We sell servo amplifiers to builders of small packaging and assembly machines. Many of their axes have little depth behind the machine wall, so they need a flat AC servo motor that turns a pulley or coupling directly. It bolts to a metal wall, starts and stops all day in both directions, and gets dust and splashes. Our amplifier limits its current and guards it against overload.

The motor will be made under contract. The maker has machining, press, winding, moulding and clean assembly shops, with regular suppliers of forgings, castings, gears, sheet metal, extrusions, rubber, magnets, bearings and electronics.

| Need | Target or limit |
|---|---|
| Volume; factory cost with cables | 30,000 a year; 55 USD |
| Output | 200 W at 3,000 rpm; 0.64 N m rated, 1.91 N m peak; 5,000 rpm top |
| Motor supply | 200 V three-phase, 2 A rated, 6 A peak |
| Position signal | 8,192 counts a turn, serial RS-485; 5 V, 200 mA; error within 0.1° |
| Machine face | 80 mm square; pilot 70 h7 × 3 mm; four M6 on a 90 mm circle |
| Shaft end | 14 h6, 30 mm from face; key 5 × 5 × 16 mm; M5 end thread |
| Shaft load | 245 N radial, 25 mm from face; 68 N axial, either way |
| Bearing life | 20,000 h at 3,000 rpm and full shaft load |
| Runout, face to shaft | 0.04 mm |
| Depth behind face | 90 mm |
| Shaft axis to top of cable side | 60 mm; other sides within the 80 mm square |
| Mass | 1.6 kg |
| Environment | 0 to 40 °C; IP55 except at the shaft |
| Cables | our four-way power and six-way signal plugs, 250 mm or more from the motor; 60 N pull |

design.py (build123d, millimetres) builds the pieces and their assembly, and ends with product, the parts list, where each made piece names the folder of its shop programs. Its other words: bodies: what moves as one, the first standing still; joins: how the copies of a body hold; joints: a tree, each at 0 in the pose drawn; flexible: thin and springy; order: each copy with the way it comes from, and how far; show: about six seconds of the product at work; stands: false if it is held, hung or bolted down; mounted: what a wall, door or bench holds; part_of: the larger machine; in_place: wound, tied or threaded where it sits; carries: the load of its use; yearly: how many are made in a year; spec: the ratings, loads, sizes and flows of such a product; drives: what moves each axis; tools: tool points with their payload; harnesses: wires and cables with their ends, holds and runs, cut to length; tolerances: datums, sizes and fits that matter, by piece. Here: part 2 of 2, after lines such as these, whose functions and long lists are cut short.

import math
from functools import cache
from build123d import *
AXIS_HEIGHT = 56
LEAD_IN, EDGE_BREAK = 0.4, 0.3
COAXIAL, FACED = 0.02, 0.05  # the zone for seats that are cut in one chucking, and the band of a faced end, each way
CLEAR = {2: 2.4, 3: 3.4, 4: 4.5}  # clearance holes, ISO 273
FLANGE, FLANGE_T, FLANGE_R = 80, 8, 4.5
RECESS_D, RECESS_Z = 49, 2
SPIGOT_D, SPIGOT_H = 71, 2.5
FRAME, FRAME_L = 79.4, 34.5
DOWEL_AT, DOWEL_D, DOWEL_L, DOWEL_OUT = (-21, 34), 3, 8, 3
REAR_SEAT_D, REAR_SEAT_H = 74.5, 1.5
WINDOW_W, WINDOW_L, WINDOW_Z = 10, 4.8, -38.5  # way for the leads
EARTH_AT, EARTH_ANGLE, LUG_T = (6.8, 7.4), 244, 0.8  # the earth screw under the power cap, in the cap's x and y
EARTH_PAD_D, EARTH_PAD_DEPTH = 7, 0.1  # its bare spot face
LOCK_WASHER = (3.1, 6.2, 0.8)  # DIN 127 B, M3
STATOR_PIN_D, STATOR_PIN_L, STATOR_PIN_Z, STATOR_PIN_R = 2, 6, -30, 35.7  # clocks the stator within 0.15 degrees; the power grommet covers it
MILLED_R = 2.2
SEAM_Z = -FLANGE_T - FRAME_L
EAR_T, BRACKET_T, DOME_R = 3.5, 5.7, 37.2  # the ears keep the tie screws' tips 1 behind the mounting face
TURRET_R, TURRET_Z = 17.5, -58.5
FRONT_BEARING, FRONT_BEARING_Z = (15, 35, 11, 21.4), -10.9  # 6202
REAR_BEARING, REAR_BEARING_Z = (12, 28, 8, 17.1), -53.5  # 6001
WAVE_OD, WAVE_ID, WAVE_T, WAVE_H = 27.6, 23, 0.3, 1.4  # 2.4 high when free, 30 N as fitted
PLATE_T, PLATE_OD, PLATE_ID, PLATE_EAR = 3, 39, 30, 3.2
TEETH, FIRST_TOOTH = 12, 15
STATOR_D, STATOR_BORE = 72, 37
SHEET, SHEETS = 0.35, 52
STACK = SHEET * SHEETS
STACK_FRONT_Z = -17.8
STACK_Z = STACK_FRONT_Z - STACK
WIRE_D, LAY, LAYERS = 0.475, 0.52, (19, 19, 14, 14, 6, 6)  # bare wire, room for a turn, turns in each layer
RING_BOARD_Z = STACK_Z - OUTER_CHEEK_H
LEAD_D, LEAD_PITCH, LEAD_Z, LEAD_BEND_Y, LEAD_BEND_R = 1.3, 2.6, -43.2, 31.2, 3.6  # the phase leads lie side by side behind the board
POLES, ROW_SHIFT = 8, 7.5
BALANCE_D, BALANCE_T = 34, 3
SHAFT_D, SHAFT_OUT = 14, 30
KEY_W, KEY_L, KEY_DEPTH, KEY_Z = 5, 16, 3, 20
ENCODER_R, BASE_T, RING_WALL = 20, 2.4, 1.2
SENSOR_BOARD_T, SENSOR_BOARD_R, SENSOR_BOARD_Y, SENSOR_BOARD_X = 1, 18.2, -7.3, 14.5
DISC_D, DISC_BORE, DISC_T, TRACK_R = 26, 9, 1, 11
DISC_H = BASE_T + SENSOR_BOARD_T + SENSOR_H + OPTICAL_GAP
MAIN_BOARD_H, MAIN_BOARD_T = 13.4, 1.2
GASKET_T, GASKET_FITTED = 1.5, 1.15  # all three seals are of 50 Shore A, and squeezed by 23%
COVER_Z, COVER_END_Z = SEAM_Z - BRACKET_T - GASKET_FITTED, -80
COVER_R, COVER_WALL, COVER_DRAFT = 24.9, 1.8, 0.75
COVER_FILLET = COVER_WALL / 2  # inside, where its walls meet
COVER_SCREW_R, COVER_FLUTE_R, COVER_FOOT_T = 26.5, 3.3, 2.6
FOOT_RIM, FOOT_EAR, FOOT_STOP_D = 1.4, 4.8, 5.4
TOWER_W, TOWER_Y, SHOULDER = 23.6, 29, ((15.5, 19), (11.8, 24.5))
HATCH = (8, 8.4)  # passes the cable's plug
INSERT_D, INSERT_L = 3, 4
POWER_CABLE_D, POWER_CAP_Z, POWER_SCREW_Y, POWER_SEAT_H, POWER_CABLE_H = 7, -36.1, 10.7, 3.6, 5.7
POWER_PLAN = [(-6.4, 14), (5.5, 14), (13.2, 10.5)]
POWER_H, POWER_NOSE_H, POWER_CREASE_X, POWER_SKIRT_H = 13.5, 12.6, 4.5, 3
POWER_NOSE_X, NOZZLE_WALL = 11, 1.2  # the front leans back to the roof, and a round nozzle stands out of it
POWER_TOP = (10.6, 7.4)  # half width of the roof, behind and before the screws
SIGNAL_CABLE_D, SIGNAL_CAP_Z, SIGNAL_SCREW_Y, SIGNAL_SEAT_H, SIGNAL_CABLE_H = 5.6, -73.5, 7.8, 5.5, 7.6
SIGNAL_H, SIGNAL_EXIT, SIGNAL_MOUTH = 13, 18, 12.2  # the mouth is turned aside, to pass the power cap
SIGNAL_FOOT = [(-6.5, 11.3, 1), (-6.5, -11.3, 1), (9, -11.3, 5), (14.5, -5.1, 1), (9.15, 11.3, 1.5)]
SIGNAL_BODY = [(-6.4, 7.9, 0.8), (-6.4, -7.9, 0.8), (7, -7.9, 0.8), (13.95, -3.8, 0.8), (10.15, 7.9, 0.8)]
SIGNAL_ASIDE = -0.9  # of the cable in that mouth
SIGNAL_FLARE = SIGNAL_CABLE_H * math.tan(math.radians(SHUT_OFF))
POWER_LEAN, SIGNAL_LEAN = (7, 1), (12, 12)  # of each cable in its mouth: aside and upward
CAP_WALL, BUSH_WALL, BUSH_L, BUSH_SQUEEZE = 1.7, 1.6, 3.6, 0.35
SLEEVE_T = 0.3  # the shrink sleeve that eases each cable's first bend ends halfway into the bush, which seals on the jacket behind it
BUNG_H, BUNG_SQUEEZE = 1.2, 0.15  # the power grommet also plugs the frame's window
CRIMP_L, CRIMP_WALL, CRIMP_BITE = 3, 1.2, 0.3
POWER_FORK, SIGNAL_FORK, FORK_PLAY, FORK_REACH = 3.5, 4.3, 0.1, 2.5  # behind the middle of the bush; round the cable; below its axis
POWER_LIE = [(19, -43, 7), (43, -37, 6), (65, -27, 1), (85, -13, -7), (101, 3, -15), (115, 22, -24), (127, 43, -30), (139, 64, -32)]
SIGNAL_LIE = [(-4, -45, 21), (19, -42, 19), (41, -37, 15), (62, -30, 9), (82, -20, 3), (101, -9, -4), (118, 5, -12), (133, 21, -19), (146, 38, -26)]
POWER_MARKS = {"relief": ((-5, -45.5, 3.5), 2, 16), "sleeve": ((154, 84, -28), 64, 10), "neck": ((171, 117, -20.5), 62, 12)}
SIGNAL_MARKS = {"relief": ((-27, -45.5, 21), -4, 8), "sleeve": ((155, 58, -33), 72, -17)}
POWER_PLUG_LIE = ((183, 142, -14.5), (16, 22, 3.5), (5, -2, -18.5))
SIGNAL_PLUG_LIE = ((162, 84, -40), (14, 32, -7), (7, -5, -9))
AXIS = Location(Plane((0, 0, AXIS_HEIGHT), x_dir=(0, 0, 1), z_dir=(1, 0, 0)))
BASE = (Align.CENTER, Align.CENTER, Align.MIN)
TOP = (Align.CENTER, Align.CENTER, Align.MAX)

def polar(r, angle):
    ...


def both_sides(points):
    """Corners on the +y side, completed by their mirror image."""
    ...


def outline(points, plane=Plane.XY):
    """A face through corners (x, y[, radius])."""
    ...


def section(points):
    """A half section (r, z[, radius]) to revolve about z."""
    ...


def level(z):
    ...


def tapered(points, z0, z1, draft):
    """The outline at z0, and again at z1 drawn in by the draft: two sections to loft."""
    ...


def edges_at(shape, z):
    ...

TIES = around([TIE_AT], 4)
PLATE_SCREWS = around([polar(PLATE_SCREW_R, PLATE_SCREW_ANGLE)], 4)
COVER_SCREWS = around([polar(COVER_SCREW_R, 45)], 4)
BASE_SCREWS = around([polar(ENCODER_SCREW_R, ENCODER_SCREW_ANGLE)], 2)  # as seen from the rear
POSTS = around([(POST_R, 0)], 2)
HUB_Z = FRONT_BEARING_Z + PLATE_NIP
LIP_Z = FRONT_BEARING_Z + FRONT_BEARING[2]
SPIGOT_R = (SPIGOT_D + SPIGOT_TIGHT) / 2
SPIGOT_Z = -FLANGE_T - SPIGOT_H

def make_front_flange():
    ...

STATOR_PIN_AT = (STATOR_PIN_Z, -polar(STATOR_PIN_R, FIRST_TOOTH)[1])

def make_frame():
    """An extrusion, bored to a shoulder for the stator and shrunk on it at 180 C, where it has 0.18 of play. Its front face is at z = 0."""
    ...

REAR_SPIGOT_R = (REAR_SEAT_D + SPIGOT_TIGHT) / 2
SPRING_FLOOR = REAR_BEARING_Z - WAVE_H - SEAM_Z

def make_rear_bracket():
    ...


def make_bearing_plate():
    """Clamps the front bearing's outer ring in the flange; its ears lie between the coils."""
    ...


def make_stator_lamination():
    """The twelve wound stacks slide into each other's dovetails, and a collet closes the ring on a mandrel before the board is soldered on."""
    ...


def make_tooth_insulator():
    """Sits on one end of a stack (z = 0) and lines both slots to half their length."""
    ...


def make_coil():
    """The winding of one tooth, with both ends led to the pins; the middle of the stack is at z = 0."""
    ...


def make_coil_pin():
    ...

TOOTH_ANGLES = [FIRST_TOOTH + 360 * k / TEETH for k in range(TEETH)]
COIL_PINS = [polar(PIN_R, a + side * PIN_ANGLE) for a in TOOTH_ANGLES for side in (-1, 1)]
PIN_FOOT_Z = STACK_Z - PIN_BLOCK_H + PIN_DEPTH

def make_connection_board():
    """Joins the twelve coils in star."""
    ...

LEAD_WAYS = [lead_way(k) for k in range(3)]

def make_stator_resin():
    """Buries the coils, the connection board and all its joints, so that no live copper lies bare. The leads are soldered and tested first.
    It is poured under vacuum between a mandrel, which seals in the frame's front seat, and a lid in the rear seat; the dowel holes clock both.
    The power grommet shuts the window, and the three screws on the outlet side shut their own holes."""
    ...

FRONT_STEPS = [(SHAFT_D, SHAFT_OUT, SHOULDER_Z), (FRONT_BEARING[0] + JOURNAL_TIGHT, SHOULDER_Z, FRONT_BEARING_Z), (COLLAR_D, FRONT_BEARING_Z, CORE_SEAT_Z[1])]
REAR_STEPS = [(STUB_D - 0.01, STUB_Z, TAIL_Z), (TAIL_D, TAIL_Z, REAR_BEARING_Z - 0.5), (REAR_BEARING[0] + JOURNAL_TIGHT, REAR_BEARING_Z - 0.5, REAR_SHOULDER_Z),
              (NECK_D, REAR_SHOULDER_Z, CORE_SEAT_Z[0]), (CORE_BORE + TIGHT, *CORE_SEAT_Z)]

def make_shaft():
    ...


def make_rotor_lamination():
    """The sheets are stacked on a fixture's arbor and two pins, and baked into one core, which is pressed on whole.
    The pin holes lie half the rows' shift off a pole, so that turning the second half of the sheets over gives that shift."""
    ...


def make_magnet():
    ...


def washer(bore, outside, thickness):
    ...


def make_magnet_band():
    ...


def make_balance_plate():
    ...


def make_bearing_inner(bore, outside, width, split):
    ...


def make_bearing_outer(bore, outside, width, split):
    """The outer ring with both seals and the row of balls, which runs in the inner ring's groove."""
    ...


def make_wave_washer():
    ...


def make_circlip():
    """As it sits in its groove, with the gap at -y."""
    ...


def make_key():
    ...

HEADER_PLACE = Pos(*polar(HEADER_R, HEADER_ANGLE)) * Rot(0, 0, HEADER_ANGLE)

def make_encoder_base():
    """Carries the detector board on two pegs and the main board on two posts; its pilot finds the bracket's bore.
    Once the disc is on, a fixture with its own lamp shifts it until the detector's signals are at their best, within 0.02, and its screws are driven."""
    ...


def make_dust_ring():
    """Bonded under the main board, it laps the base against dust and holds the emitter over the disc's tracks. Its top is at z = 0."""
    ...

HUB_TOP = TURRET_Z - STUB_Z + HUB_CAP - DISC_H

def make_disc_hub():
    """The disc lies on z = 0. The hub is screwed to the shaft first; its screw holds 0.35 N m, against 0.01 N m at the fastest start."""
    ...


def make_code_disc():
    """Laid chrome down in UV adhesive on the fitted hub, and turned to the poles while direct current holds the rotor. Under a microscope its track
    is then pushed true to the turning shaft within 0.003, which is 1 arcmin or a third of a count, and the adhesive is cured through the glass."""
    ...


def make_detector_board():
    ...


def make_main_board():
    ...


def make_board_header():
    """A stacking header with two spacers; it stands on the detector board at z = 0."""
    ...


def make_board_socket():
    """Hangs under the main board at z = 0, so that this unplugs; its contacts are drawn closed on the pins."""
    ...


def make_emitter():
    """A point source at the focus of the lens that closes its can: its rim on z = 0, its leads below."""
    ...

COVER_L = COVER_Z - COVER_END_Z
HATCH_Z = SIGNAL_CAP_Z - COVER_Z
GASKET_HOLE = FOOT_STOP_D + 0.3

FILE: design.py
def cover_plan(inset, top, fluted=True):
    """The cover's section: a drum with four screw flutes, and the tower for the cable."""
    flank = [(x - inset, y - inset / 2) for x, y in SHOULDER] + [(TOWER_W / 2 - inset, top)]
    with BuildSketch() as plan:
        with Locations(Rot(0, 0, 90)):
            Circle(COVER_R - inset)
        add(outline([(8, 10), *flank, *[(-x, y) for x, y in flank[::-1]], (-8, 10)]))
        with Locations(*COVER_SCREWS):
            if fluted:
                Circle(COVER_FLUTE_R + inset, mode=Mode.SUBTRACT)
            else:
                Circle(FOOT_EAR)
    return plan.sketch


def cover_foot():
    return cover_plan(-FOOT_RIM, TOWER_Y + FOOT_RIM, fluted=False)


def cover_mouth():
    return cover_plan(COVER_WALL, TOWER_Y - COVER_WALL)


def cover_drum(inset, top, depth):
    """A section of the cover carried rearward, narrowing by its draft."""
    lean = depth * math.tan(math.radians(COVER_DRAFT))
    with BuildPart() as drum:
        loft([cover_plan(inset, top), Pos(0, 0, -depth) * cover_plan(inset + lean, top - lean)], ruled=True)
    return drum.part


@cache
def cover_room():
    with BuildPart() as room:
        add(cover_drum(COVER_WALL, TOWER_Y - COVER_WALL, COVER_L - COVER_WALL))
        fillet(room.edges() - ShapeList(edges_at(room, 0)), COVER_FILLET)
        with BuildSketch(level(-COVER_L)):  # pads that keep the inserts' holes blind
            with Locations(*[(side * (SIGNAL_SCREW_Y + 1.6), TOWER_Y - 2) for side in (1, -1)]):
                RectangleRounded(9.4, 8, 0.8)
        extrude(amount=COVER_L + HATCH_Z + 3.2, taper=COVER_DRAFT, mode=Mode.SUBTRACT)
    return room.part


@cache
def cover_openings():
    """The hatch and the holes for the inserts, in the top of the tower."""
    top = Plane((0, TOWER_Y, HATCH_Z), x_dir=(0, 0, 1), z_dir=(0, 1, 0))
    with BuildPart() as openings:
        with BuildSketch(top):
            RectangleRounded(*HATCH, 1)
        extrude(amount=-3, taper=1)
        with BuildSketch(top):
            with GridLocations(1, 2 * SIGNAL_SCREW_Y, 1, 2):
                Circle(INSERT_D / 2)
        extrude(amount=-INSERT_L - 1)
    return openings.part


def make_encoder_cover():
    """Its foot is at z = 0."""
    with BuildPart() as cover:
        add(cover_drum(0, TOWER_Y + 2, COVER_L))
        with Locations((0, TOWER_Y, 0)):
            Box(40, 10, 80, align=(Align.CENTER, Align.MIN, Align.CENTER), mode=Mode.SUBTRACT)
        extrude(cover_foot(), amount=-COVER_FOOT_T)
        add(cover_room(), mode=Mode.SUBTRACT)
        add(cover_openings(), mode=Mode.SUBTRACT)
        with Locations(*COVER_SCREWS):
            Cylinder(FOOT_STOP_D / 2, GASKET_FITTED, align=BASE)  # the screws clamp through these feet
            Hole(CLEAR[3] / 2, COVER_FOOT_T)
    return cover.part


def make_cover_gasket():
    with BuildPart() as gasket:
        extrude(cover_foot(), amount=GASKET_T)
        extrude(cover_mouth(), amount=GASKET_T, mode=Mode.SUBTRACT)
        with Locations(*COVER_SCREWS):
            Hole(GASKET_HOLE / 2)
    return gasket.part


def arch(cable_d, height, mouth, grow=0.0, back=0.0, turn=0, aside=0.0, flare=0.2):
    """The round-topped block that a cable passes, ending just outside a cap's mouth; each side stands out by flare at its foot."""
    r = cable_d / 2 + BUSH_WALL + grow
    with BuildPart() as block:
        with BuildSketch(Plane.YZ.rotated((0, 0, turn)).offset(mouth + 1)):
            with BuildLine():
                Polyline((aside - r, height), (aside - r - flare, 0), (aside + r + flare, 0), (aside + r, height))
                ThreePointArc((aside + r, height), (aside, height + r), (aside - r, height))
            make_face()
        extrude(amount=-BUSH_L - back)
    return block.part


def screw_pockets(y, seat_h, r):
    """Open pockets for the two screws of a cap."""
    with BuildPart() as pockets:
        with BuildSketch(level(seat_h)):
            with GridLocations(1, 2 * y + 8, 1, 2):
                SlotCenterToCenter(8, 2 * r, rotation=90)
        extrude(amount=12, taper=-2.5)
    return pockets.part


POWER_MOUTH = POWER_PLAN[-1][0]
POWER_ROOM = both_sides([(POWER_PLAN[0][0] + CAP_WALL, 6.1, 1), (POWER_MOUTH - BUSH_L + 1, 6.1, 0.6)])
SIGNAL_ROOM = [(-4.8, 3.7, 1), (-4.8, -3.7, 1), (1.5, -3.7, 2), (4.4, -6.1, 0.8), (6.5, -6.1, 0.8), (11.2, -3.3, 0.8), (7.9, 6.9, 0.4), (3, 3.7, 2)]
STOP_D = 4  # two feet under each cap limit the squeeze of its seal


def cable_line(mouth, height, lean, turn=0, aside=0.0):
    """The middle of a bush in its cap, with x along the cable."""
    return Rot(0, 0, turn) * Pos(mouth + 1 - BUSH_L / 2, aside, height) * Rot(0, 0, lean[0]) * Rot(0, -lean[1], 0)


POWER_LINE = cable_line(POWER_MOUTH, POWER_CABLE_H, POWER_LEAN)
SIGNAL_LINE = cable_line(SIGNAL_MOUTH, SIGNAL_CABLE_H, SIGNAL_LEAN, SIGNAL_EXIT, SIGNAL_ASIDE)


def fork(line, behind, cable_d):
    """The wall that hangs from a cap's roof behind the bush, square to the cable, and straddles it in front of its crimp ring."""
    face, r = line * Pos(-behind, 0, 0), cable_d / 2 + FORK_PLAY
    with BuildPart() as wall:
        with BuildSketch(Plane(face * Plane.YZ.location)):
            Rectangle(30, 20)
            with BuildLine():
                Polyline((-r, 0), (-r - 0.3, -11), (r + 0.3, -11), (r, 0))
                ThreePointArc((r, 0), (0, r), (-r, 0))
            make_face(mode=Mode.SUBTRACT)
        extrude(amount=8)
        split(bisect_by=level(face.position.Z - FORK_REACH))
    return wall.part


@cache
def power_cap_room():
    with BuildPart() as room:
        extrude(outline(POWER_ROOM), amount=POWER_H - 2.4, taper=1)
        for z, y in ((0, 10.2), (POWER_SKIRT_H + 1, 10), (POWER_H - 3, 6.4)):  # the flanks are cored out
            with BuildSketch(level(z)):
                add(outline(both_sides([(4.7 + z / 30, y + 0.8), (10.2 - z / 30, y - 0.8)])))
        loft(ruled=True)
        add(fork(POWER_LINE, POWER_FORK, POWER_CABLE_D), mode=Mode.SUBTRACT)
        with Locations(EARTH_AT):
            Cone(EARTH_PAD_D / 2 + 0.1, EARTH_PAD_D / 2 - 0.5, 4.5, align=BASE)
        add(arch(POWER_CABLE_D, POWER_CABLE_H, POWER_MOUTH, -BUSH_SQUEEZE, back=0.2))
    return room.part


@cache
def encoder_cap_room():
    with BuildPart() as room:
        loft(tapered(SIGNAL_ROOM, 0, SIGNAL_H - 1.4, 1), ruled=True)
        add(fork(SIGNAL_LINE, SIGNAL_FORK, SIGNAL_CABLE_D), mode=Mode.SUBTRACT)
        add(arch(SIGNAL_CABLE_D, SIGNAL_CABLE_H, SIGNAL_MOUTH, -BUSH_SQUEEZE, back=0.2, turn=SIGNAL_EXIT, aside=SIGNAL_ASIDE, flare=SIGNAL_FLARE))
    return room.part


def make_power_cap():
    rear, half = POWER_PLAN[0]
    with BuildPart() as roof:
        for x0, x1, top in ((rear - 1, 0, POWER_TOP[0]), (0, POWER_MOUTH + 1, POWER_TOP[1])):
            extrude(outline([(-half, 0), (half, 0), (half, POWER_SKIRT_H), (top, POWER_H), (-top, POWER_H), (-half, POWER_SKIRT_H)], Plane.YZ.offset(x0)), amount=x1 - x0)
    with BuildPart() as nozzle:
        add(arch(POWER_CABLE_D, POWER_CABLE_H, POWER_MOUTH, NOZZLE_WALL - BUSH_SQUEEZE))
        extrude(outline([(0, POWER_SKIRT_H), (POWER_MOUTH - 0.1, POWER_SKIRT_H), (POWER_MOUTH - 0.3, POWER_H), (0, POWER_H)], Plane.XZ), amount=20, both=True, mode=Mode.INTERSECT)
    with BuildPart() as cap:
        extrude(outline(both_sides([(x, y, r) for (x, y), r in zip(POWER_PLAN, (1, 6, 1.5))]), level(GASKET_FITTED)), amount=POWER_H, taper=1.5)
        add(roof.part, mode=Mode.INTERSECT)
        extrude(outline([(rear - 0.2, 0), (POWER_MOUTH + 0.2, 0), (POWER_MOUTH + 0.2, POWER_SKIRT_H), (POWER_NOSE_X, POWER_NOSE_H, 0.8),
                         (POWER_CREASE_X - 0.1, POWER_H - 0.01), (rear + 0.2, POWER_H - 0.01, 0.9)], Plane.XZ), amount=20, both=True, mode=Mode.INTERSECT)
        add(nozzle.part)
        add(screw_pockets(POWER_SCREW_Y, POWER_SEAT_H, 3), mode=Mode.SUBTRACT)
        add(power_cap_room(), mode=Mode.SUBTRACT)
        with GridLocations(1, 2 * POWER_SCREW_Y, 1, 2):
            Cylinder(STOP_D / 2, GASKET_FITTED, align=BASE)
            Hole(CLEAR[2] / 2)
    return cap.part


def make_encoder_cap():
    with BuildPart() as cap:
        extrude(outline(SIGNAL_BODY, level(GASKET_FITTED)), amount=SIGNAL_H - GASKET_FITTED, taper=1.5)
        fillet(edges_at(cap, SIGNAL_H), 0.5)
        extrude(outline(SIGNAL_FOOT, level(GASKET_FITTED)), amount=CAP_WALL, taper=1.5)
        with Locations(*[(0, side * SIGNAL_SCREW_Y, GASKET_FITTED) for side in (1, -1)]):
            Cone(2.85, 2.6, SIGNAL_SEAT_H - GASKET_FITTED, align=BASE)
        add(screw_pockets(SIGNAL_SCREW_Y, SIGNAL_SEAT_H, 2.7), mode=Mode.SUBTRACT)
        add(encoder_cap_room(), mode=Mode.SUBTRACT)
        with GridLocations(1, 2 * SIGNAL_SCREW_Y, 1, 2):
            Cylinder(STOP_D / 2, GASKET_FITTED, align=BASE)
            Hole(CLEAR[2] / 2)
    return cap.part


def grommet(foot, opening, screw_y, bush, line, cable_d):
    """The seal under a cap, in one with the bush that the cap squeezes round the cable."""
    with BuildPart() as seal:
        extrude(outline(foot), amount=GASKET_T)
        extrude(outline(opening), amount=GASKET_T, mode=Mode.SUBTRACT)
        add(bush)
        with Locations(line * Rot(0, 90, 0)):
            Cylinder(cable_d / 2, BUSH_L, align=TOP, mode=Mode.SUBTRACT)
            Cylinder(cable_d / 2 + SLEEVE_T, BUSH_L, align=BASE, mode=Mode.SUBTRACT)
        with GridLocations(1, 2 * screw_y, 1, 2):
            Hole(STOP_D / 2 + 0.1)
    return seal.part


def make_power_grommet():
    """Its bung lines the frame's window, keeps the three phase leads off the edges, and dams the resin."""
    foot = both_sides([(*POWER_PLAN[0], 1), (*POWER_PLAN[1], 6), (POWER_MOUTH + 1, POWER_PLAN[2][1], 1.5)])
    window_x = WINDOW_Z - POWER_CAP_Z
    opening = both_sides([(window_x + WINDOW_L / 2 + 0.3, *POWER_ROOM[0][1:]), POWER_ROOM[1]])
    bush = arch(POWER_CABLE_D, POWER_CABLE_H, POWER_MOUTH)
    with BuildPart() as seal:
        add(grommet(foot, opening, POWER_SCREW_Y, bush, POWER_LINE, POWER_CABLE_D))
        with BuildSketch():
            with Locations((window_x, 0)):
                RectangleRounded(WINDOW_L + 2 * BUNG_SQUEEZE, WINDOW_W + 2 * BUNG_SQUEEZE, MILLED_R + BUNG_SQUEEZE)
        extrude(amount=-BUNG_H)
        chamfer(edges_at(seal, -BUNG_H), EDGE_BREAK)
        with Locations((window_x, 0)), GridLocations(1, LEAD_PITCH, 1, 3):
            Hole(LEAD_D / 2)
        with Locations(EARTH_AT):
            Hole(EARTH_PAD_D / 2)
    return seal.part


def make_encoder_grommet():
    opening = both_sides([(-HATCH[0] / 2, HATCH[1] / 2, 1), (HATCH[0] / 2 + 2, HATCH[1] / 2, 1)])
    bush = arch(SIGNAL_CABLE_D, SIGNAL_CABLE_H, SIGNAL_MOUTH, turn=SIGNAL_EXIT, aside=SIGNAL_ASIDE, flare=SIGNAL_FLARE)
    return grommet(SIGNAL_FOOT, opening, SIGNAL_SCREW_Y, bush, SIGNAL_LINE, SIGNAL_CABLE_D)


def make_crimp_ring(cable_d):
    """As it is crimped."""
    bore = cable_d - 2 * CRIMP_BITE
    return washer(bore, bore + 2 * CRIMP_WALL, CRIMP_L)


# ---------------------------------------------------------------- plugs (cable side at z = 0, contacts in a row along x) and fasteners

PLUG_PITCH, PLUG_BODY, PLUG_L = 6.35, (26.6, 7.4, 16), 27  # AMP Universal Mate-N-Lok
PLUG_WAYS = [(k - 1.5) * PLUG_PITCH for k in range(4)]
CONTACT_Z, CONTACT_L, EARTH_LEADS_BY = 4.5, 20, 2.5  # the earth pin makes first and breaks last
HOOD_T, HOOD_L = 10.6, 35  # Molex 54280, IEEE 1394 six-way
HOOD_PLAN = [(0, 6.2), (6, 6.6), (9, 7.6), (20, 8.2), (HOOD_L, 8.2)]


def make_power_plug():
    with BuildPart() as plug:
        Box(*PLUG_BODY, align=BASE)
        fillet(plug.edges().filter_by(Axis.Z), 0.8)
        with Locations(*[(x, 0) for x in PLUG_WAYS]):
            Cylinder(2.7, PLUG_L, align=BASE)
        chamfer(edges_at(plug, PLUG_L), 0.4)
        with Locations(*[(side * x, PLUG_BODY[1] / 2) for x in (5, 11.2) for side in (1, -1)]):
            Box(3.4, 2.4, 2.5, align=BASE)  # grip ribs
        edge = PLUG_BODY[0] / 2
        latch = [(edge - 0.5, 10), (edge + 1.6, 10), (edge + 2, 0.5), (edge + 4.2, 0.5), (edge + 4.2, 4), (edge + 3.2, 5), (edge + 2.8, 24), (edge + 2, 26),
                 (edge + 0.4, 22.5), (edge + 1.5, 22.5), (edge + 1.5, 13), (edge - 0.5, 13)]
        for side in (1, -1):
            extrude(outline([(side * x, z) for x, z in latch], Plane.XZ), amount=2.4, both=True)
        with Locations(*[(x, 0) for x in PLUG_WAYS]):
            Cylinder(2.4, 12, align=BASE, mode=Mode.SUBTRACT)
            Hole(1.4)
        with Locations(*[(x, 0, PLUG_L) for x in PLUG_WAYS]):
            Cylinder(1.9, 11, align=TOP, mode=Mode.SUBTRACT)
    return plug.part


def make_power_contact(length=CONTACT_L):
    with BuildPart() as contact:
        revolve(section([(0, 0), (1.4, 0), (1.4, 2.5), (1, 3), (1, 6), (1.4, 6.5), (1.4, 11), (1.05, 11.5), (1.05, length, 0.9), (0, length)]), Axis.Z)
    return contact.part


def make_plug_shell():
    """The plated shield of the encoder plug, whose latch plates show on both narrow sides."""
    with BuildPart() as shell:
        with Locations((0, 0, 20)):
            Box(12, 6.4, HOOD_L - 20, align=BASE)
            Box(11.2, 5.6, HOOD_L, align=BASE, mode=Mode.SUBTRACT)
        for side in (1, -1):
            extrude(outline([(side * x, z) for x, z in ((5.8, 9), (8.8, 9), (9.4, 10.5), (9.4, 27), (8.6, 31), (5.8, 31))], Plane.XZ), amount=3.2, both=True)
    return shell.part


def make_encoder_plug():
    with BuildPart() as plug:
        extrude(outline([(y, x) for x, y in both_sides(HOOD_PLAN)], Plane.XZ), amount=HOOD_T / 2, both=True)
        chamfer([e for f in plug.faces().filter_by(Axis.Y) for e in f.edges()], 0.7)
        with Locations((0, 0, 9.5)):
            Box(12, HOOD_T + 1.4, HOOD_L - 12, align=BASE)  # raised grips
        with Locations(*[(0, side * (HOOD_T / 2 + 0.7), z) for side in (1, -1) for z in (11.5, 13.5, 15.5)]):
            Box(14, 0.8, 0.8, mode=Mode.SUBTRACT)
        Cylinder(SIGNAL_CABLE_D / 2 + 0.8, 3, align=BASE, mode=Mode.SUBTRACT)
        with Locations((0, 0, HOOD_L)):
            Box(12, 6.4, 9, align=TOP, mode=Mode.SUBTRACT)
        with Locations((0, 0, HOOD_L - 9)):
            Box(7.6, 1.6, 7.5, align=BASE)  # tongue with the six contacts
        add(make_plug_shell(), mode=Mode.SUBTRACT)
    return plug.part


def shank(d, length):
    return [(0, -length), (0.38 * d, -length), (d / 2, 0.12 * d - length)]


def make_pan_screw(d, length):
    """ISO 7045, and the tapping screw with the same head."""
    across, high = {2: (4, 1.6), 2.2: (4.2, 1.8), 3: (5.6, 2.4)}[d]
    with BuildPart() as screw:
        revolve(section([*shank(d, length), (d / 2, 0), (across / 2, 0), (across / 2, high, 0.58 * high), (0, high)]), Axis.Z)
        for plane in (Plane.XZ, Plane.YZ):
            extrude(outline([(-0.5 * d, high), (-0.15 * d, 0.35 * high), (0.15 * d, 0.35 * high), (0.5 * d, high)], plane), amount=0.11 * d, both=True, mode=Mode.SUBTRACT)
    return screw.part


def socket_screw(profile, top, key, depth):
    with BuildPart() as screw:
        revolve(section([*profile, (0, top)]), Axis.Z)
        with BuildSketch(level(top)):
            RegularPolygon(key / 2, 6, major_radius=False)
        extrude(amount=-depth, mode=Mode.SUBTRACT)
    return screw.part


def make_tie_screw():
    return socket_screw([*shank(4, 45), (2, 0), (3.5, 0), (3.5, 3.6), (3.15, 4)], 4, 3, 2.2)


def make_plate_screw():
    return socket_screw([*shank(3, 16), (1.5, -1.86), (3.36, 0)], 0, 2, 1.3)


def make_dowel(d=DOWEL_D, length=DOWEL_L):
    with BuildPart() as pin:
        Cylinder(d / 2, length, align=BASE)
        chamfer(pin.edges().filter_by(GeomType.CIRCLE), d / 10)
    return pin.part


def make_insert():
    with BuildPart() as insert:
        Cylinder(INSERT_D / 2, INSERT_L, align=TOP)
        Hole(1)
    return insert.part


def make_lock_washer():
    with BuildPart() as ring:
        add(washer(*LOCK_WASHER))
        with Locations(Pos(LOCK_WASHER[1] / 2, 0) * Rot(30, 0, 0)):
            Box(LOCK_WASHER[1], 0.25, 4, mode=Mode.SUBTRACT)
    return ring.part


WASHER_T = 0.3


def make_cap_washer():
    return washer(2.2, 5, WASHER_T)


# ---------------------------------------------------------------- places

def at(z, xy=(0, 0), turn=0):
    """On the motor at z, facing the flange."""
    return AXIS * Pos(*xy, z) * Rot(0, 0, turn)


def back(z, xy=(0, 0)):
    """On the motor at z, facing the rear; y stays toward the outlets."""
    return AXIS * Pos(*xy, z) * Rot(0, 180, 0)


def outlet(y, z):
    return AXIS * Location(Plane((0, y, z), x_dir=(0, 0, 1), z_dir=(0, 1, 0)))


def hanging(origin, along, row):
    along = Vector(along).normalized()
    return LIE * Location(Plane(origin, x_dir=Vector(row) - along * along.dot(Vector(row)), z_dir=along))


LIE, ENCODER = Pos(0, 0, AXIS_HEIGHT), back(TURRET_Z)
POWER_CAP, SIGNAL_CAP = outlet(FRAME / 2, POWER_CAP_Z), outlet(TOWER_Y, SIGNAL_CAP_Z)
POWER_BUSH, SIGNAL_BUSH = POWER_CAP * POWER_LINE, SIGNAL_CAP * SIGNAL_LINE
EARTH = POWER_CAP * Pos(*EARTH_AT, -EARTH_PAD_DEPTH)
TURNED_OVER = Pos(0, 0, SHEET) * Rot(0, 0, ROW_SHIFT) * Rot(180, 0, 0)
POWER_PLUG, SIGNAL_PLUG = hanging(*POWER_PLUG_LIE), hanging(*SIGNAL_PLUG_LIE)
CAP_SCREWS = [cap * Pos(0, side * y, h) for cap, y, h in ((POWER_CAP, POWER_SCREW_Y, POWER_SEAT_H), (SIGNAL_CAP, SIGNAL_SCREW_Y, SIGNAL_SEAT_H)) for side in (1, -1)]

if __name__ == "__main__":
    stator_sheet, insulator, coil, coil_pin = make_stator_lamination(), make_tooth_insulator(), make_coil(), make_coil_pin()
    rotor_sheet, magnet, balance_plate = make_rotor_lamination(), make_magnet(), make_balance_plate()
    tie_screw, plate_screw, dowel, insert, cap_washer = make_tie_screw(), make_plate_screw(), make_dowel(), make_insert(), make_cap_washer()
    cover_screw, base_screw, board_screw = make_pan_screw(3, 8), make_pan_screw(2, 6), make_pan_screw(2.2, 6.5)
    assembly = Compound(children=[
        at(0) * make_front_flange(),  # Front flange-1
        at(-FLANGE_T) * make_frame(),  # Frame-1
        at(SEAM_Z) * make_rear_bracket(),  # Rear bracket-1
        *[at(z, DOWEL_AT) * dowel for z in (DOWEL_OUT - DOWEL_L - FLANGE_T, SEAM_Z - DOWEL_OUT)],  # Dowel
        outlet(FRAME / 2, 0) * Pos(*STATOR_PIN_AT, -STATOR_PIN_L) * make_dowel(STATOR_PIN_D, STATOR_PIN_L),  # Stator pin-1
        *[back(SEAM_Z - EAR_T, p) * tie_screw for p in TIES],  # Tie screw
        *[at(STACK_Z + k * SHEET, turn=a) * stator_sheet for a in TOOTH_ANGLES for k in range(SHEETS)],  # Stator lamination
        *[at(z, turn=a) * Rot(flip, 0, 0) * insulator for a in TOOTH_ANGLES for z, flip in ((STACK_FRONT_Z, 0), (STACK_Z, 180))],  # Tooth insulator
        *[at(STACK_Z + STACK / 2, turn=a) * coil for a in TOOTH_ANGLES],  # Coil
        *[back(PIN_FOOT_Z, p) * coil_pin for p in COIL_PINS],  # Coil pin
        back(RING_BOARD_Z) * make_connection_board(),  # Connection board-1
        at(0) * make_stator_resin(),  # Stator resin-1
        at(0) * make_shaft(),  # Shaft-1
        at(KEY_Z, (SHAFT_D / 2 - KEY_DEPTH, 0)) * Rot(0, 90, 0) * make_key(),  # Key-1
        *[at(z) * balance_plate for z in (STACK_FRONT_Z, STACK_Z - BALANCE_T)],  # Balance plate
        *[at(STACK_FRONT_Z - (k + 1) * SHEET) * (TURNED_OVER if 2 * k >= SHEETS else Pos()) * rotor_sheet for k in range(SHEETS)],  # Rotor lamination
        *[at(STACK_FRONT_Z - (row + 1) * STACK / 2, turn=ROW_SHIFT * row + 360 * k / POLES) * magnet for row in (0, 1) for k in range(POLES)],  # Magnet
        at(STACK_Z) * make_magnet_band(),  # Magnet band-1
        at(FRONT_BEARING_Z) * make_bearing_inner(*FRONT_BEARING),  # Front bearing inner-1
        at(FRONT_BEARING_Z) * make_bearing_outer(*FRONT_BEARING),  # Front bearing outer-1
        at(LIP_Z) * make_circlip(),  # Circlip-1
        at(FRONT_BEARING_Z - PLATE_T) * make_bearing_plate(),  # Bearing plate-1
        *[at(RECESS_Z - 0.04, p) * plate_screw for p in PLATE_SCREWS],  # Plate screw
        at(REAR_BEARING_Z) * make_bearing_inner(*REAR_BEARING),  # Rear bearing inner-1
        at(REAR_BEARING_Z) * make_bearing_outer(*REAR_BEARING),  # Rear bearing outer-1
        at(REAR_BEARING_Z - WAVE_H) * make_wave_washer(),  # Wave washer-1
        EARTH * Pos(0, 0, LUG_T) * make_lock_washer(),  # Lock washer-1
        EARTH * Pos(0, 0, LUG_T + LOCK_WASHER[2]) * make_pan_screw(3, 5),  # Earth screw-1
        ENCODER * make_encoder_base(),  # Encoder base-1
        *[ENCODER * Pos(*p, BASE_T) * base_screw for p in BASE_SCREWS],  # Base screw
        ENCODER * Pos(0, 0, BASE_T) * make_detector_board(),  # Detector board-1
        ENCODER * Pos(0, 0, BASE_T + SENSOR_BOARD_T) * HEADER_PLACE * make_board_header(),  # Board header-1
        ENCODER * Pos(0, 0, DISC_H) * make_disc_hub(),  # Disc hub-1
        ENCODER * Pos(0, 0, DISC_H) * make_code_disc(),  # Code disc-1
        ENCODER * Pos(0, 0, DISC_H + HUB_TOP) * cover_screw,  # Hub screw-1
        ENCODER * Pos(0, 0, MAIN_BOARD_H) * make_dust_ring(),  # Dust ring-1
        ENCODER * Pos(0, 0, MAIN_BOARD_H) * make_main_board(),  # Main board-1
        ENCODER * Pos(0, 0, MAIN_BOARD_H) * HEADER_PLACE * make_board_socket(),  # Board socket-1
        ENCODER * Pos(0, -TRACK_R, MAIN_BOARD_H - 0.5) * Rot(180, 0, 0) * make_emitter(),  # Emitter-1
        *[ENCODER * Pos(*p, MAIN_BOARD_H + MAIN_BOARD_T) * board_screw for p in POSTS],  # Board screw
        at(COVER_Z - (GASKET_T - GASKET_FITTED) / 2) * make_cover_gasket(),  # Cover gasket-1
        at(COVER_Z) * make_encoder_cover(),  # Encoder cover-1
        *[back(COVER_Z - COVER_FOOT_T, p) * cover_screw for p in COVER_SCREWS],  # Cover screw
        *[SIGNAL_CAP * Pos(0, side * SIGNAL_SCREW_Y, 0) * insert for side in (1, -1)],  # Insert
        POWER_CAP * make_power_grommet(),  # Power grommet-1
        POWER_BUSH * Pos(-POWER_FORK, 0, 0) * Rot(0, -90, 0) * make_crimp_ring(POWER_CABLE_D),  # Power crimp ring-1
        POWER_CAP * make_power_cap(),  # Power cap-1
        SIGNAL_CAP * make_encoder_grommet(),  # Encoder grommet-1
        SIGNAL_BUSH * Pos(-SIGNAL_FORK, 0, 0) * Rot(0, -90, 0) * make_crimp_ring(SIGNAL_CABLE_D),  # Encoder crimp ring-1
        SIGNAL_CAP * make_encoder_cap(),  # Encoder cap-1
        *[place * cap_washer for place in CAP_SCREWS],  # Cap washer
        *[place * Pos(0, 0, WASHER_T) * make_pan_screw(2, 8) for place in CAP_SCREWS[:2]],  # Power cap screw
        *[place * Pos(0, 0, WASHER_T) * make_pan_screw(2, 10) for place in CAP_SCREWS[2:]],  # Encoder cap screw
        POWER_PLUG * make_power_plug(),  # Power plug-1
        *[POWER_PLUG * Pos(x, 0, CONTACT_Z) * make_power_contact() for x in PLUG_WAYS[:3]],  # Power contact
        POWER_PLUG * Pos(PLUG_WAYS[3], 0, CONTACT_Z) * make_power_contact(CONTACT_L + EARTH_LEADS_BY),  # Earth contact-1
        SIGNAL_PLUG * make_encoder_plug(),  # Encoder plug-1
        SIGNAL_PLUG * make_plug_shell(),  # Plug shell-1
    ])


# ---------------------------------------------------------------- the product

def copies(name, count, first=1):
    return [f"{name}-{first + k}" for k in range(count)]


def spot(place, *p):
    return [round(v, 2) for v in (place * Pos(*p)).position]


def way(place, *v):
    return [round(c, 4) for c in ((place * Pos(*v)).position - place.position).normalized()]


def put(names, source, travel):
    return {"put": [names] if isinstance(names, str) else names, "from": source, "travel": travel}


def made(folder, material, finish, **more):
    return {"folder": folder, "material": material, "finish": finish, **more}


def fit(d, z, band):
    """A round seat on a piece's axis."""
    return {"at": [0, 0, round(z, 2)], "d": round(d, 3), "size": band, "position": COAXIAL}


FRONT, REAR, OUTLET_SIDE = way(AXIS, 0, 0, 1), way(AXIS, 0, 0, -1), way(AXIS, 0, 1, 0)
PAINT, BLACK = "#262c36 paint", "#22272f plastic"
STACKS = [copies("Stator lamination", SHEETS, 1 + t * SHEETS) for t in range(TEETH)]
CORE = copies("Rotor lamination", SHEETS)
CONTACTS = [*copies("Power contact", 3), "Earth contact-1"]

LOCKED = [("Hub screw", 1, "Shaft-1"), ("Plate screw", 4, "Bearing plate-1"), ("Tie screw", 4, "Front flange-1"), ("Base screw", 2, "Rear bracket-1"),
          ("Cover screw", 4, "Rear bracket-1"), ("Power cap screw", 2, "Frame-1")]


def wound_tooth(t):
    first, *rest = STACKS[t]
    return {"group": f"tooth {t + 1}", "steps": [
        {"put": [first]}, *[put(sheet, FRONT, 5) for sheet in rest],
        put(f"Tooth insulator-{2 * t + 1}", FRONT, 15), put(f"Tooth insulator-{2 * t + 2}", REAR, 15),
        put(copies("Coil pin", 2, 2 * t + 1), REAR, 10), {"put": [f"Coil-{t + 1}"], "in_place": "wound"}]}


def tooth_joins(t):
    """Laminations are bonded by their baked varnish; the resin bonds stack, insulators and coil."""
    sheets, ends, pins = STACKS[t], copies("Tooth insulator", 2, 2 * t + 1), copies("Coil pin", 2, 2 * t + 1)
    return [*[[a, b, "glue"] for a, b in zip(sheets, sheets[1:])], [sheets[0], "Stator resin-1", "glue"], [f"Coil-{t + 1}", "Stator resin-1", "glue"],
            [ends[0], sheets[-1], "glue"], [ends[1], sheets[0], "glue"], *[[f"Coil-{t + 1}", end, "glue"] for end in ends],
            *[[pin, ends[1], "press"] for pin in pins], *[[pin, other, "solder"] for pin in pins for other in (f"Coil-{t + 1}", "Connection board-1")]]


def terminal(on, by, place, p, out, **more):
    return {"on": on, "by": by, "at": spot(place, *p), "out": way(place, *out), **more}


def in_line(place, x, **more):
    return {"at": spot(place, x, 0, 0), "along": way(place, 1, 0, 0), **more}


def lying(points):
    return [spot(LIE, *p) for p in points]


def marks(places):
    return {name: in_line(LIE * Pos(*p) * Rot(0, 0, bearing) * Rot(0, -rise, 0), 0) for name, (p, bearing, rise) in places.items()}


PHASES = [("U", "red", 2), ("V", "white", 2), ("W", "blue", 2), ("PE", "green", 0)]  # net, colour and amps, from pin 1 on
SIGNALS = [("+5V", "1", "red", 0.15), ("GND", "2", "black", 0.15), ("PS", "5", "blue", 0.03), ("PSN", "6", "white", 0.03), ("FG", "shell", "green", 0)]
EARTH_LOOP = [(-0.5, -5, 2.3), (-3.2, -4.8, 3.9), (-3.8, -3.2, 6.3), (-2, -2, 8), (2, -1.3, 6.4)]  # slack under the cap, so that the earth core is the last to be strained


def power_harness():
    """Three cores pass the grommet's bung and are soldered into the connection board before the stator is potted. The earth core stays under the cap,
    screwed to the frame. Each has a crimp pin. The jacket ends in the crimp ring that anchors it; ring and grommet are put on at the harness bench."""
    leads = [[spot(AXIS, *(lead @ t)) for t in (0.2, 0.4, 0.5, 0.6, 0.7, 0.8, 0.9, 1)] for lead in LEAD_WAYS[::-1]]  # the board faces the rear
    return {
        "name": "Power", "after": "Power crimp ring-1",
        "ends": {**{phase: {"board": "Connection board-1", "ref": f"J{k}", "out": way(AXIS, 0, 1, -0.6)} for k, phase in enumerate("UVW", 1)},
                 "PE": terminal("Frame-1", "ring M3", EARTH, (0, 0, 0), (*polar(1, EARTH_ANGLE), 0), row=OUTLET_SIDE),
                 "cap": in_line(POWER_BUSH, -POWER_FORK - CRIMP_L / 2, by="strip", on="Power crimp ring-1"),
                 "plug": terminal("Power plug-1", "ferrule", POWER_PLUG, (0, 0, CONTACT_Z), (0, 0, -1), fitted_in_place=True,  # the crimp barrels of the four contacts
                                  pins={str(k): spot(POWER_PLUG, x, 0, CONTACT_Z) for k, x in enumerate(PLUG_WAYS, 1)})},
        "holds": {"bush": in_line(POWER_BUSH, 0, by="Power grommet-1"), **marks(POWER_MARKS)},
        "runs": [*[[phase, 31, *points, "cap"] for phase, points in zip("UVW", leads)], ["PE", 23, *[spot(POWER_CAP, *p) for p in EARTH_LOOP], "cap"],
                 ["cap", POWER_FORK + CRIMP_L / 2, "bush"], {"via": ["bush", 19, "relief"], "cover": "shrink"}, ["relief", 223, *lying(POWER_LIE), "sleeve"],
                 {"via": ["sleeve", 37.9, "neck"], "cover": "shrink"}, ["neck", 27.9, "plug"]],
        "wires": [[net, f"{net}.1", f"cap.{k}", f"0.5 mm2 PTFE {colour}", amps] for k, (net, colour, amps) in enumerate(PHASES, 1)],
        "cables": [{"kind": "4x0.5 cable", "d": POWER_CABLE_D, "from": "cap", "to": "plug",
                    "cores": [[net, str(k), str(k), colour, amps] for k, (net, colour, amps) in enumerate(PHASES, 1)]}]}


def encoder_harness():
    """Supply, twisted data pair and screen, from the main board's socket to the six-way plug.
    The jacket ends in the crimp ring that anchors it; ring and grommet are put on at the harness bench."""
    return {
        "name": "Encoder", "after": "Cover gasket-1",
        # The small plug is threaded through grommet and hatch, and plugged in before the cover slides home along the cable.
        "ends": {"board": {"board": "Main board-1", "ref": "J1"},
                 "cap": in_line(SIGNAL_BUSH, -SIGNAL_FORK - CRIMP_L / 2, by="strip", on="Encoder crimp ring-1", after="Encoder crimp ring-1"),
                 "plug": terminal("Encoder plug-1", "solder", SIGNAL_PLUG, (0, 0, 0), (0, 0, -1), drawn="Encoder plug-1")},
        "holds": {"bush": in_line(SIGNAL_BUSH, 0, by="Encoder grommet-1"), **marks(SIGNAL_MARKS)},
        "runs": [["board", 30, spot(SIGNAL_CAP, 0, 0, 0), "cap"],
                 ["cap", SIGNAL_FORK + CRIMP_L / 2, "bush"], {"via": ["bush", 41.8, "relief"], "cover": "shrink"}, ["relief", 231, *lying(SIGNAL_LIE), "sleeve"],
                 {"via": ["sleeve", 28, "plug"], "cover": "shrink"}],
        "wires": [[net, f"board.{k}", f"cap.{k}", f"AWG28 {colour}", amps] for k, (net, _, colour, amps) in enumerate(SIGNALS, 1)],
        "cables": [{"kind": "4x0.08 screened twisted-pair cable", "d": SIGNAL_CABLE_D, "from": "cap", "to": "plug",  # FG is its screen's sleeved drain wire
                    "cores": [[net, str(k), pin, colour, amps] for k, (net, pin, colour, amps) in enumerate(SIGNALS, 1)]}]}


product = {
    "name": "Flat AC servo motor, 200 W, 80 mm flange",
    "yearly": 30000,
    "pieces": {
        "Front flange": made("front_flange", "aluminium A380", "aluminium"),  # bright faces, but its rim and the top of its pilot are painted black
        "Frame": made("frame", "aluminium 6063-T6", PAINT),
        "Rear bracket": made("rear_bracket", "aluminium A380", PAINT),
        "Bearing plate": made("bearing_plate", "structural steel S355", "zinc steel"),
        "Stator lamination": made("stator_lamination", "electrical steel M270-35A", "steel"),
        "Tooth insulator": made("tooth_insulator", "PBT-GF30 V0", BLACK),
        "Coil pin": made("coil_pin", "brass C260", "tin"),
        "Connection board": made("connection_board", "FR4", "green plastic"),
        "Shaft": made("shaft", "steel C45", "bright steel"),
        "Rotor lamination": made("rotor_lamination", "electrical steel M270-35A", "steel"),
        "Balance plate": made("balance_plate", "brass C260", "brass"),
        "Encoder base": made("encoder_base", "PPS-GF40", BLACK),
        "Dust ring": made("dust_ring", "PBT-GF30", BLACK),
        "Disc hub": made("disc_hub", "aluminium 6061-T6", "aluminium"),
        "Detector board": made("detector_board", "FR4", "green plastic"),
        "Main board": made("main_board", "FR4", "green plastic"),
        "Encoder cover": made("encoder_cover", "PBT-GF30 V0", BLACK),
        "Cover gasket": made("cover_gasket", "rubber NBR", "black rubber"),
        "Power cap": made("power_cap", "PBT-GF30 V0", BLACK),
        "Encoder cap": made("encoder_cap", "PBT-GF30 V0", BLACK),
        "Power grommet": made("power_grommet", "rubber NBR", "black rubber"),
        "Encoder grommet": made("encoder_grommet", "rubber NBR", "black rubber"),
        # The wire is bought, and wound on each tooth as the stator is built.
        "Coil": {"bought": f"enamelled copper wire {WIRE_D} mm, class F, 5 m in {sum(LAYERS)} turns", "material": "copper", "finish": "copper", "grams": 8.1},
        "Stator resin": {"bought": "heat-conducting epoxy potting resin, class F", "material": "epoxy", "finish": "clear", "grams": 62},
        "Magnet": {"bought": "arc magnet N48SH 11.2 x 3.2 x 9.1, nickel-plated", "material": "neodymium", "finish": "nickel", "grams": 2},  # magnetised on the rotor, north and south in turn
        "Magnet band": {"bought": "glass banding tape 18 x 0.15 in epoxy, two turns", "material": "glass fibre", "finish": "clear", "grams": 0.9},
        "Code disc": {"bought": "chrome-on-glass code disc 26 x 9 x 1, 2048 lines, index and 8-pole UVW tracks", "material": "glass", "finish": "clear", "grams": 1.2},
        "Front bearing inner": {"bought": "BEARING 6202"},
        "Front bearing outer": {"bought": "BEARING 6202"},
        "Rear bearing inner": {"bought": "BEARING 6001"},
        "Rear bearing outer": {"bought": "BEARING 6001"},
        "Wave washer": {"bought": "wave spring washer for bearing 6001, 27.6 x 23 x 0.3, 2.4 high, 30 N at 1.4", "material": "spring steel", "finish": "bright steel", "grams": 0.43, "flexible": True},
        "Key": {"bought": "parallel key DIN6885 A 5 x 5 x 16, steel C45", "material": "steel C45", "finish": "bright steel", "grams": 2.93},
        "Circlip": {"bought": "shaft circlip DIN 471 15 x 1, groove 14.3 x 1.1", "material": "spring steel", "finish": "blackened spring steel", "grams": 0.718},
        "Dowel": {"bought": "ISO2338 3x8"},
        "Stator pin": {"bought": "ISO2338 2x6"},
        "Tie screw": {"bought": "ISO4762 M4x45", "finish": "zinc steel"},
        "Plate screw": {"bought": "ISO10642 M3x16", "finish": "zinc steel"},
        "Earth screw": {"bought": "ISO7045 M3x5", "finish": "zinc steel"},
        "Lock washer": {"bought": "spring lock washer M3, DIN 127 B, 3.1 x 6.2 x 0.8", "material": "zinc steel", "finish": "zinc steel", "grams": 0.114},
        "Base screw": {"bought": "ISO7045 M2x6", "finish": "zinc steel"},
        "Hub screw": {"bought": "ISO7045 M3x8", "finish": "zinc steel"},
        "Board screw": {"bought": "TAPPING 2.2x6.5", "finish": "zinc steel"},
        "Cover screw": {"bought": "ISO7045 M3x8", "finish": "zinc steel"},
        "Power cap screw": {"bought": "ISO7045 M2x8", "finish": "zinc steel"},
        "Encoder cap screw": {"bought": "ISO7045 M2x10", "finish": "zinc steel"},
        "Cap washer": {"bought": "ISO7089 M2", "finish": "zinc steel"},
        "Insert": {"bought": "INSERT M2x4"},
        "Emitter": {"bought": "collimated point-source infrared LED for encoders, TO-18 can, 0.05 mm source, glass lens f 4, 4 mm beam within 0.4 deg, 850 nm, 20 mA",
                    "material": "glass", "finish": "clear", "grams": 0.25},
        "Board header": {"bought": "stacking pin header 2 x 5, 1.27 pitch, body 5.5 high", "material": "brass", "finish": "black plastic", "grams": 0.3},
        "Board socket": {"bought": "socket strip 2 x 5, 1.27 pitch, body 4.3 high, 1 A", "material": "phosphor bronze", "finish": "black plastic", "grams": 0.1},
        "Power plug": {"bought": "AMP 350779-1 Universal Mate-N-Lok plug housing, 4 ways, 600 V", "material": "PA6", "finish": "#f4f1e8 plastic", "grams": 3.6},
        "Power contact": {"bought": "AMP 350690-3 crimp pin, tinned brass", "material": "brass", "finish": "tin", "grams": 0.4},
        "Earth contact": {"bought": "AMP 350669-1 long grounding crimp pin, tinned brass", "material": "brass", "finish": "tin", "grams": 0.45},
        "Power crimp ring": {"bought": "copper cable crimp ring 10 x 8 x 3, tinned", "material": "copper", "finish": "tin", "grams": 0.76},
        "Encoder crimp ring": {"bought": "copper cable crimp ring 8.5 x 6.5 x 3, tinned", "material": "copper", "finish": "tin", "grams": 0.63},
        "Encoder plug": {"bought": "Molex 54280-0609 six-way screened cable connector", "material": "PBT", "finish": "#9c9ca4 plastic", "grams": 6},
        "Plug shell": {"bought": "Molex 54280-0609 six-way screened cable connector", "material": "steel", "finish": "nickel", "grams": 4},
    },
    "bodies": {
        "housing": ["Front flange-1"],
        "rotor": ["Shaft-1", "Key-1", *CORE, *copies("Balance plate", 2), *copies("Magnet", 2 * POLES), "Magnet band-1", "Front bearing inner-1",
                  "Circlip-1", "Rear bearing inner-1", "Disc hub-1", "Code disc-1", "Hub screw-1"],
    },
    "joins": [
        *[join for t in range(TEETH) for join in tooth_joins(t)],
        ["Stator resin-1", "Frame-1", "glue"],  # the frame is also shrunk on the closed ring of all twelve stacks
        *[[a, b, "glue"] for a, b in zip(CORE, CORE[1:])],  # baked bonding varnish
        *[[name, "Shaft-1", "press"] for name in (*CORE, *copies("Balance plate", 2))],  # up to the collar, on a knurl that is drawn smooth
        *[[name, "Shaft-1", "press"] for name in ("Front bearing inner-1", "Rear bearing inner-1", "Key-1")],  # the key's N9 seat is drawn at nominal size
        ["Circlip-1", "Shaft-1", "snap"],
        *[[f"Magnet-{k + 1}", CORE[SHEETS // 4 + k // POLES * SHEETS // 2], "glue"] for k in range(2 * POLES)],  # to every sheet under it
        *[["Magnet band-1", name, "glue"] for name in copies("Magnet", 2 * POLES)],
        *[[name, "Frame-1", "press"] for name in (*copies("Dowel", 2), "Stator pin-1")],  # m6 in reamed holes, drawn at nominal size
        # Anaerobic liquid gasket on the bare faces and spigots of both housing joints, and under the plate screws' heads; the metal still touches
        ["Frame-1", "Front flange-1", "glue"], ["Rear bracket-1", "Frame-1", "glue"], *[[name, "Front flange-1", "glue"] for name in copies("Plate screw", 4)],
        *[[name, "Encoder cover-1", "press"] for name in copies("Insert", 2)],  # knurled, and set hot
        *[[name, "Power plug-1", "press"] for name in CONTACTS],  # each latches by its two lances
        # A thread locker that lets go under a driver; it also seals the through holes of the cover screws
        *[[name, tapped, "glue"] for screw, count, tapped in LOCKED for name in copies(screw, count)],
        ["Code disc-1", "Disc hub-1", "glue"], ["Detector board-1", "Encoder base-1", "glue"], ["Dust ring-1", "Main board-1", "glue"],
        ["Board header-1", "Detector board-1", "solder"], ["Board socket-1", "Main board-1", "solder"], ["Emitter-1", "Main board-1", "solder"],
    ],
    "tolerances": {  # the seats and faces that keep the shaft square to the flange and central in the stator
        "Front flange": {"features": [fit(2 * SPIGOT_R, SPIGOT_Z + SPIGOT_H / 2, "js6"), fit(FRONT_BEARING[1], HUB_Z / 2, "H6")]},
        "Frame": {"features": [fit(SPIGOT_D, -SPIGOT_H, "H6"), fit(STATOR_D, -FRAME_L / 2, "H6"), fit(REAR_SEAT_D, REAR_SEAT_H / 2 - FRAME_L, "H6"),
                               *[{"at": [0, 1 - FRAME / 2, z], "place": FACED} for z in (0, -FRAME_L)]]},
        "Rear bracket": {"features": [fit(2 * REAR_SPIGOT_R, REAR_SEAT_H / 2, "js6"), fit(REAR_BEARING[1], SPRING_FLOOR / 2, "H6")]},
        "Shaft": {"features": [fit(d, (a + b) / 2, "js5") for d, a, b in (FRONT_STEPS[1], REAR_STEPS[2])]},
    },
    "joints": [{"name": "shaft", "type": "hinge", "on": "housing", "moves": "rotor", "at": spot(AXIS, 0, 0, 0), "axis": FRONT}],
    "drives": [{"joint": "shaft", "by": ["Coil-3", "Magnet-3"], "rated": 0.64, "peak": 1.91, "speed": 5000 * 6}],  # all coils and magnets drive it
    "tools": [{"on": "Shaft-1", "at": spot(AXIS, 0, 0, 25), "payload_kg": 25}],  # the rated radial load of 245 N
    "carries": [{"on": ["Shaft-1"], "newtons": 245}, {"on": ["Shaft-1"], "newtons": 68, "way": REAR}],
    # Both supplies come from the servo amplifier, which limits their currents, guards the winding against overload and stops the motor.
    #   Motor: U, V, W from its inverter, 200 V, 2 A rated and 6 A peak, with earth, over the harness "Power".
    #   Encoder: 5 V, 0.15 A, and an RS-485 pair to its feedback input, over the harness "Encoder"; the main board makes 3.3 V, 0.06 A from it.
    "harnesses": [power_harness(), encoder_harness()],
    "order": [
        {"put": ["Front flange-1"]}, put(["Front bearing inner-1", "Front bearing outer-1"], REAR, 20), put("Bearing plate-1", REAR, 15),
        put(copies("Plate screw", 4), FRONT, 25),
        {"group": "rotor", "steps": [
            {"put": ["Shaft-1"]}, put("Balance plate-1", REAR, 60),
            {"group": "core", "steps": [{"put": [CORE[0]]}, *[put(sheet, REAR, 5) for sheet in CORE[1:]]]}, put("@core", REAR, 60), put("Balance plate-2", REAR, 60),
            *[put(f"Magnet-{row * POLES + k + 1}", way(AXIS, *polar(1, ROW_SHIFT * row + 360 * k / POLES), 0), 15) for row in (0, 1) for k in range(POLES)],
            {"put": ["Magnet band-1"], "in_place": "wound"}, put(["Rear bearing inner-1", "Rear bearing outer-1"], REAR, 30)]},
        put("@rotor", REAR, 55), put("Circlip-1", FRONT, 35),
        {"group": "stator", "steps": [
            *[step for t in range(TEETH) for step in (wound_tooth(t), put(f"@tooth {t + 1}", REAR, 35))], put("Connection board-1", REAR, 15),
            {"group": "frame", "steps": [{"put": ["Frame-1"]}, put("Stator pin-1", OUTLET_SIDE, 10)]}, put("@frame", FRONT, 45),
            put("Power grommet-1", OUTLET_SIDE, 15), put("Power crimp ring-1", OUTLET_SIDE, 15),  # with the power cable, whose leads are soldered now
            {"group": "earth screw", "steps": [{"put": ["Lock washer-1"]}, put("Earth screw-1", OUTLET_SIDE, 10)]}, put("@earth screw", OUTLET_SIDE, 20),
            put("Power cap-1", OUTLET_SIDE, 20), put(copies("Cap washer", 2), OUTLET_SIDE, 15), put(copies("Power cap screw", 2), OUTLET_SIDE, 22),
            {"put": ["Stator resin-1"], "in_place": "poured"}, put("Dowel-1", FRONT, 12), put("Dowel-2", REAR, 12)]},
        put("@stator", REAR, 70),
        put("Power plug-1", FRONT, 20), put(CONTACTS, way(POWER_PLUG, 0, 0, -1), 30),
        {"group": "bracket", "steps": [{"put": ["Rear bracket-1"]}, put("Wave washer-1", FRONT, 20)]},
        put("@bracket", REAR, 35), put(copies("Tie screw", 4), REAR, 50),
        put("Encoder base-1", REAR, 20),
        {"group": "detector", "steps": [{"put": ["Detector board-1"]}, put("Board header-1", REAR, 10)]}, put("@detector", REAR, 20),
        put("Disc hub-1", REAR, 20), put("Hub screw-1", REAR, 20), put("Code disc-1", REAR, 20),  # the disc is centred here
        put(copies("Base screw", 2), REAR, 20),  # once the base is aligned to the disc
        {"group": "main board", "steps": [{"put": ["Main board-1"]}, put(["Emitter-1", "Board socket-1"], FRONT, 10), put("Dust ring-1", FRONT, 15)]},
        put("@main board", REAR, 20), put(copies("Board screw", 2), REAR, 15), put(["Encoder plug-1", "Plug shell-1"], FRONT, 20), put("Cover gasket-1", REAR, 35),
        {"group": "cover", "steps": [{"put": ["Encoder cover-1"]}, put(copies("Insert", 2), OUTLET_SIDE, 10)]}, put("@cover", REAR, 40),
        put(copies("Cover screw", 4), REAR, 45), put("Encoder grommet-1", OUTLET_SIDE, 15), put("Encoder crimp ring-1", OUTLET_SIDE, 15),
        put("Encoder cap-1", OUTLET_SIDE, 20), put(copies("Cap washer", 2, 3), OUTLET_SIDE, 15), put(copies("Encoder cap screw", 2), OUTLET_SIDE, 22),
        put("Key-1", way(AXIS, 1, 0, 0), 10),
    ],
    "show": [{"move": {"shaft": 90}, "seconds": 0.8}, {"move": {"shaft": 180}, "seconds": 0.8}, {"move": {"shaft": -180}, "seconds": 1.4},
             {"move": {"shaft": 1440}, "seconds": 3, "steady": True}],
    "stands": False,
    "mounted": ["Front flange-1"],
    "part_of": "machine axis with a servo amplifier",
    "spec": {"grams": 1400, "mates": [["Front flange-1", "PCD 90"]], "volts": 200, "watts": 200, "ip": 55,  # except at the shaft
             "loads": [{"joint": "shaft", "newton_metres": 1.91}]},
}
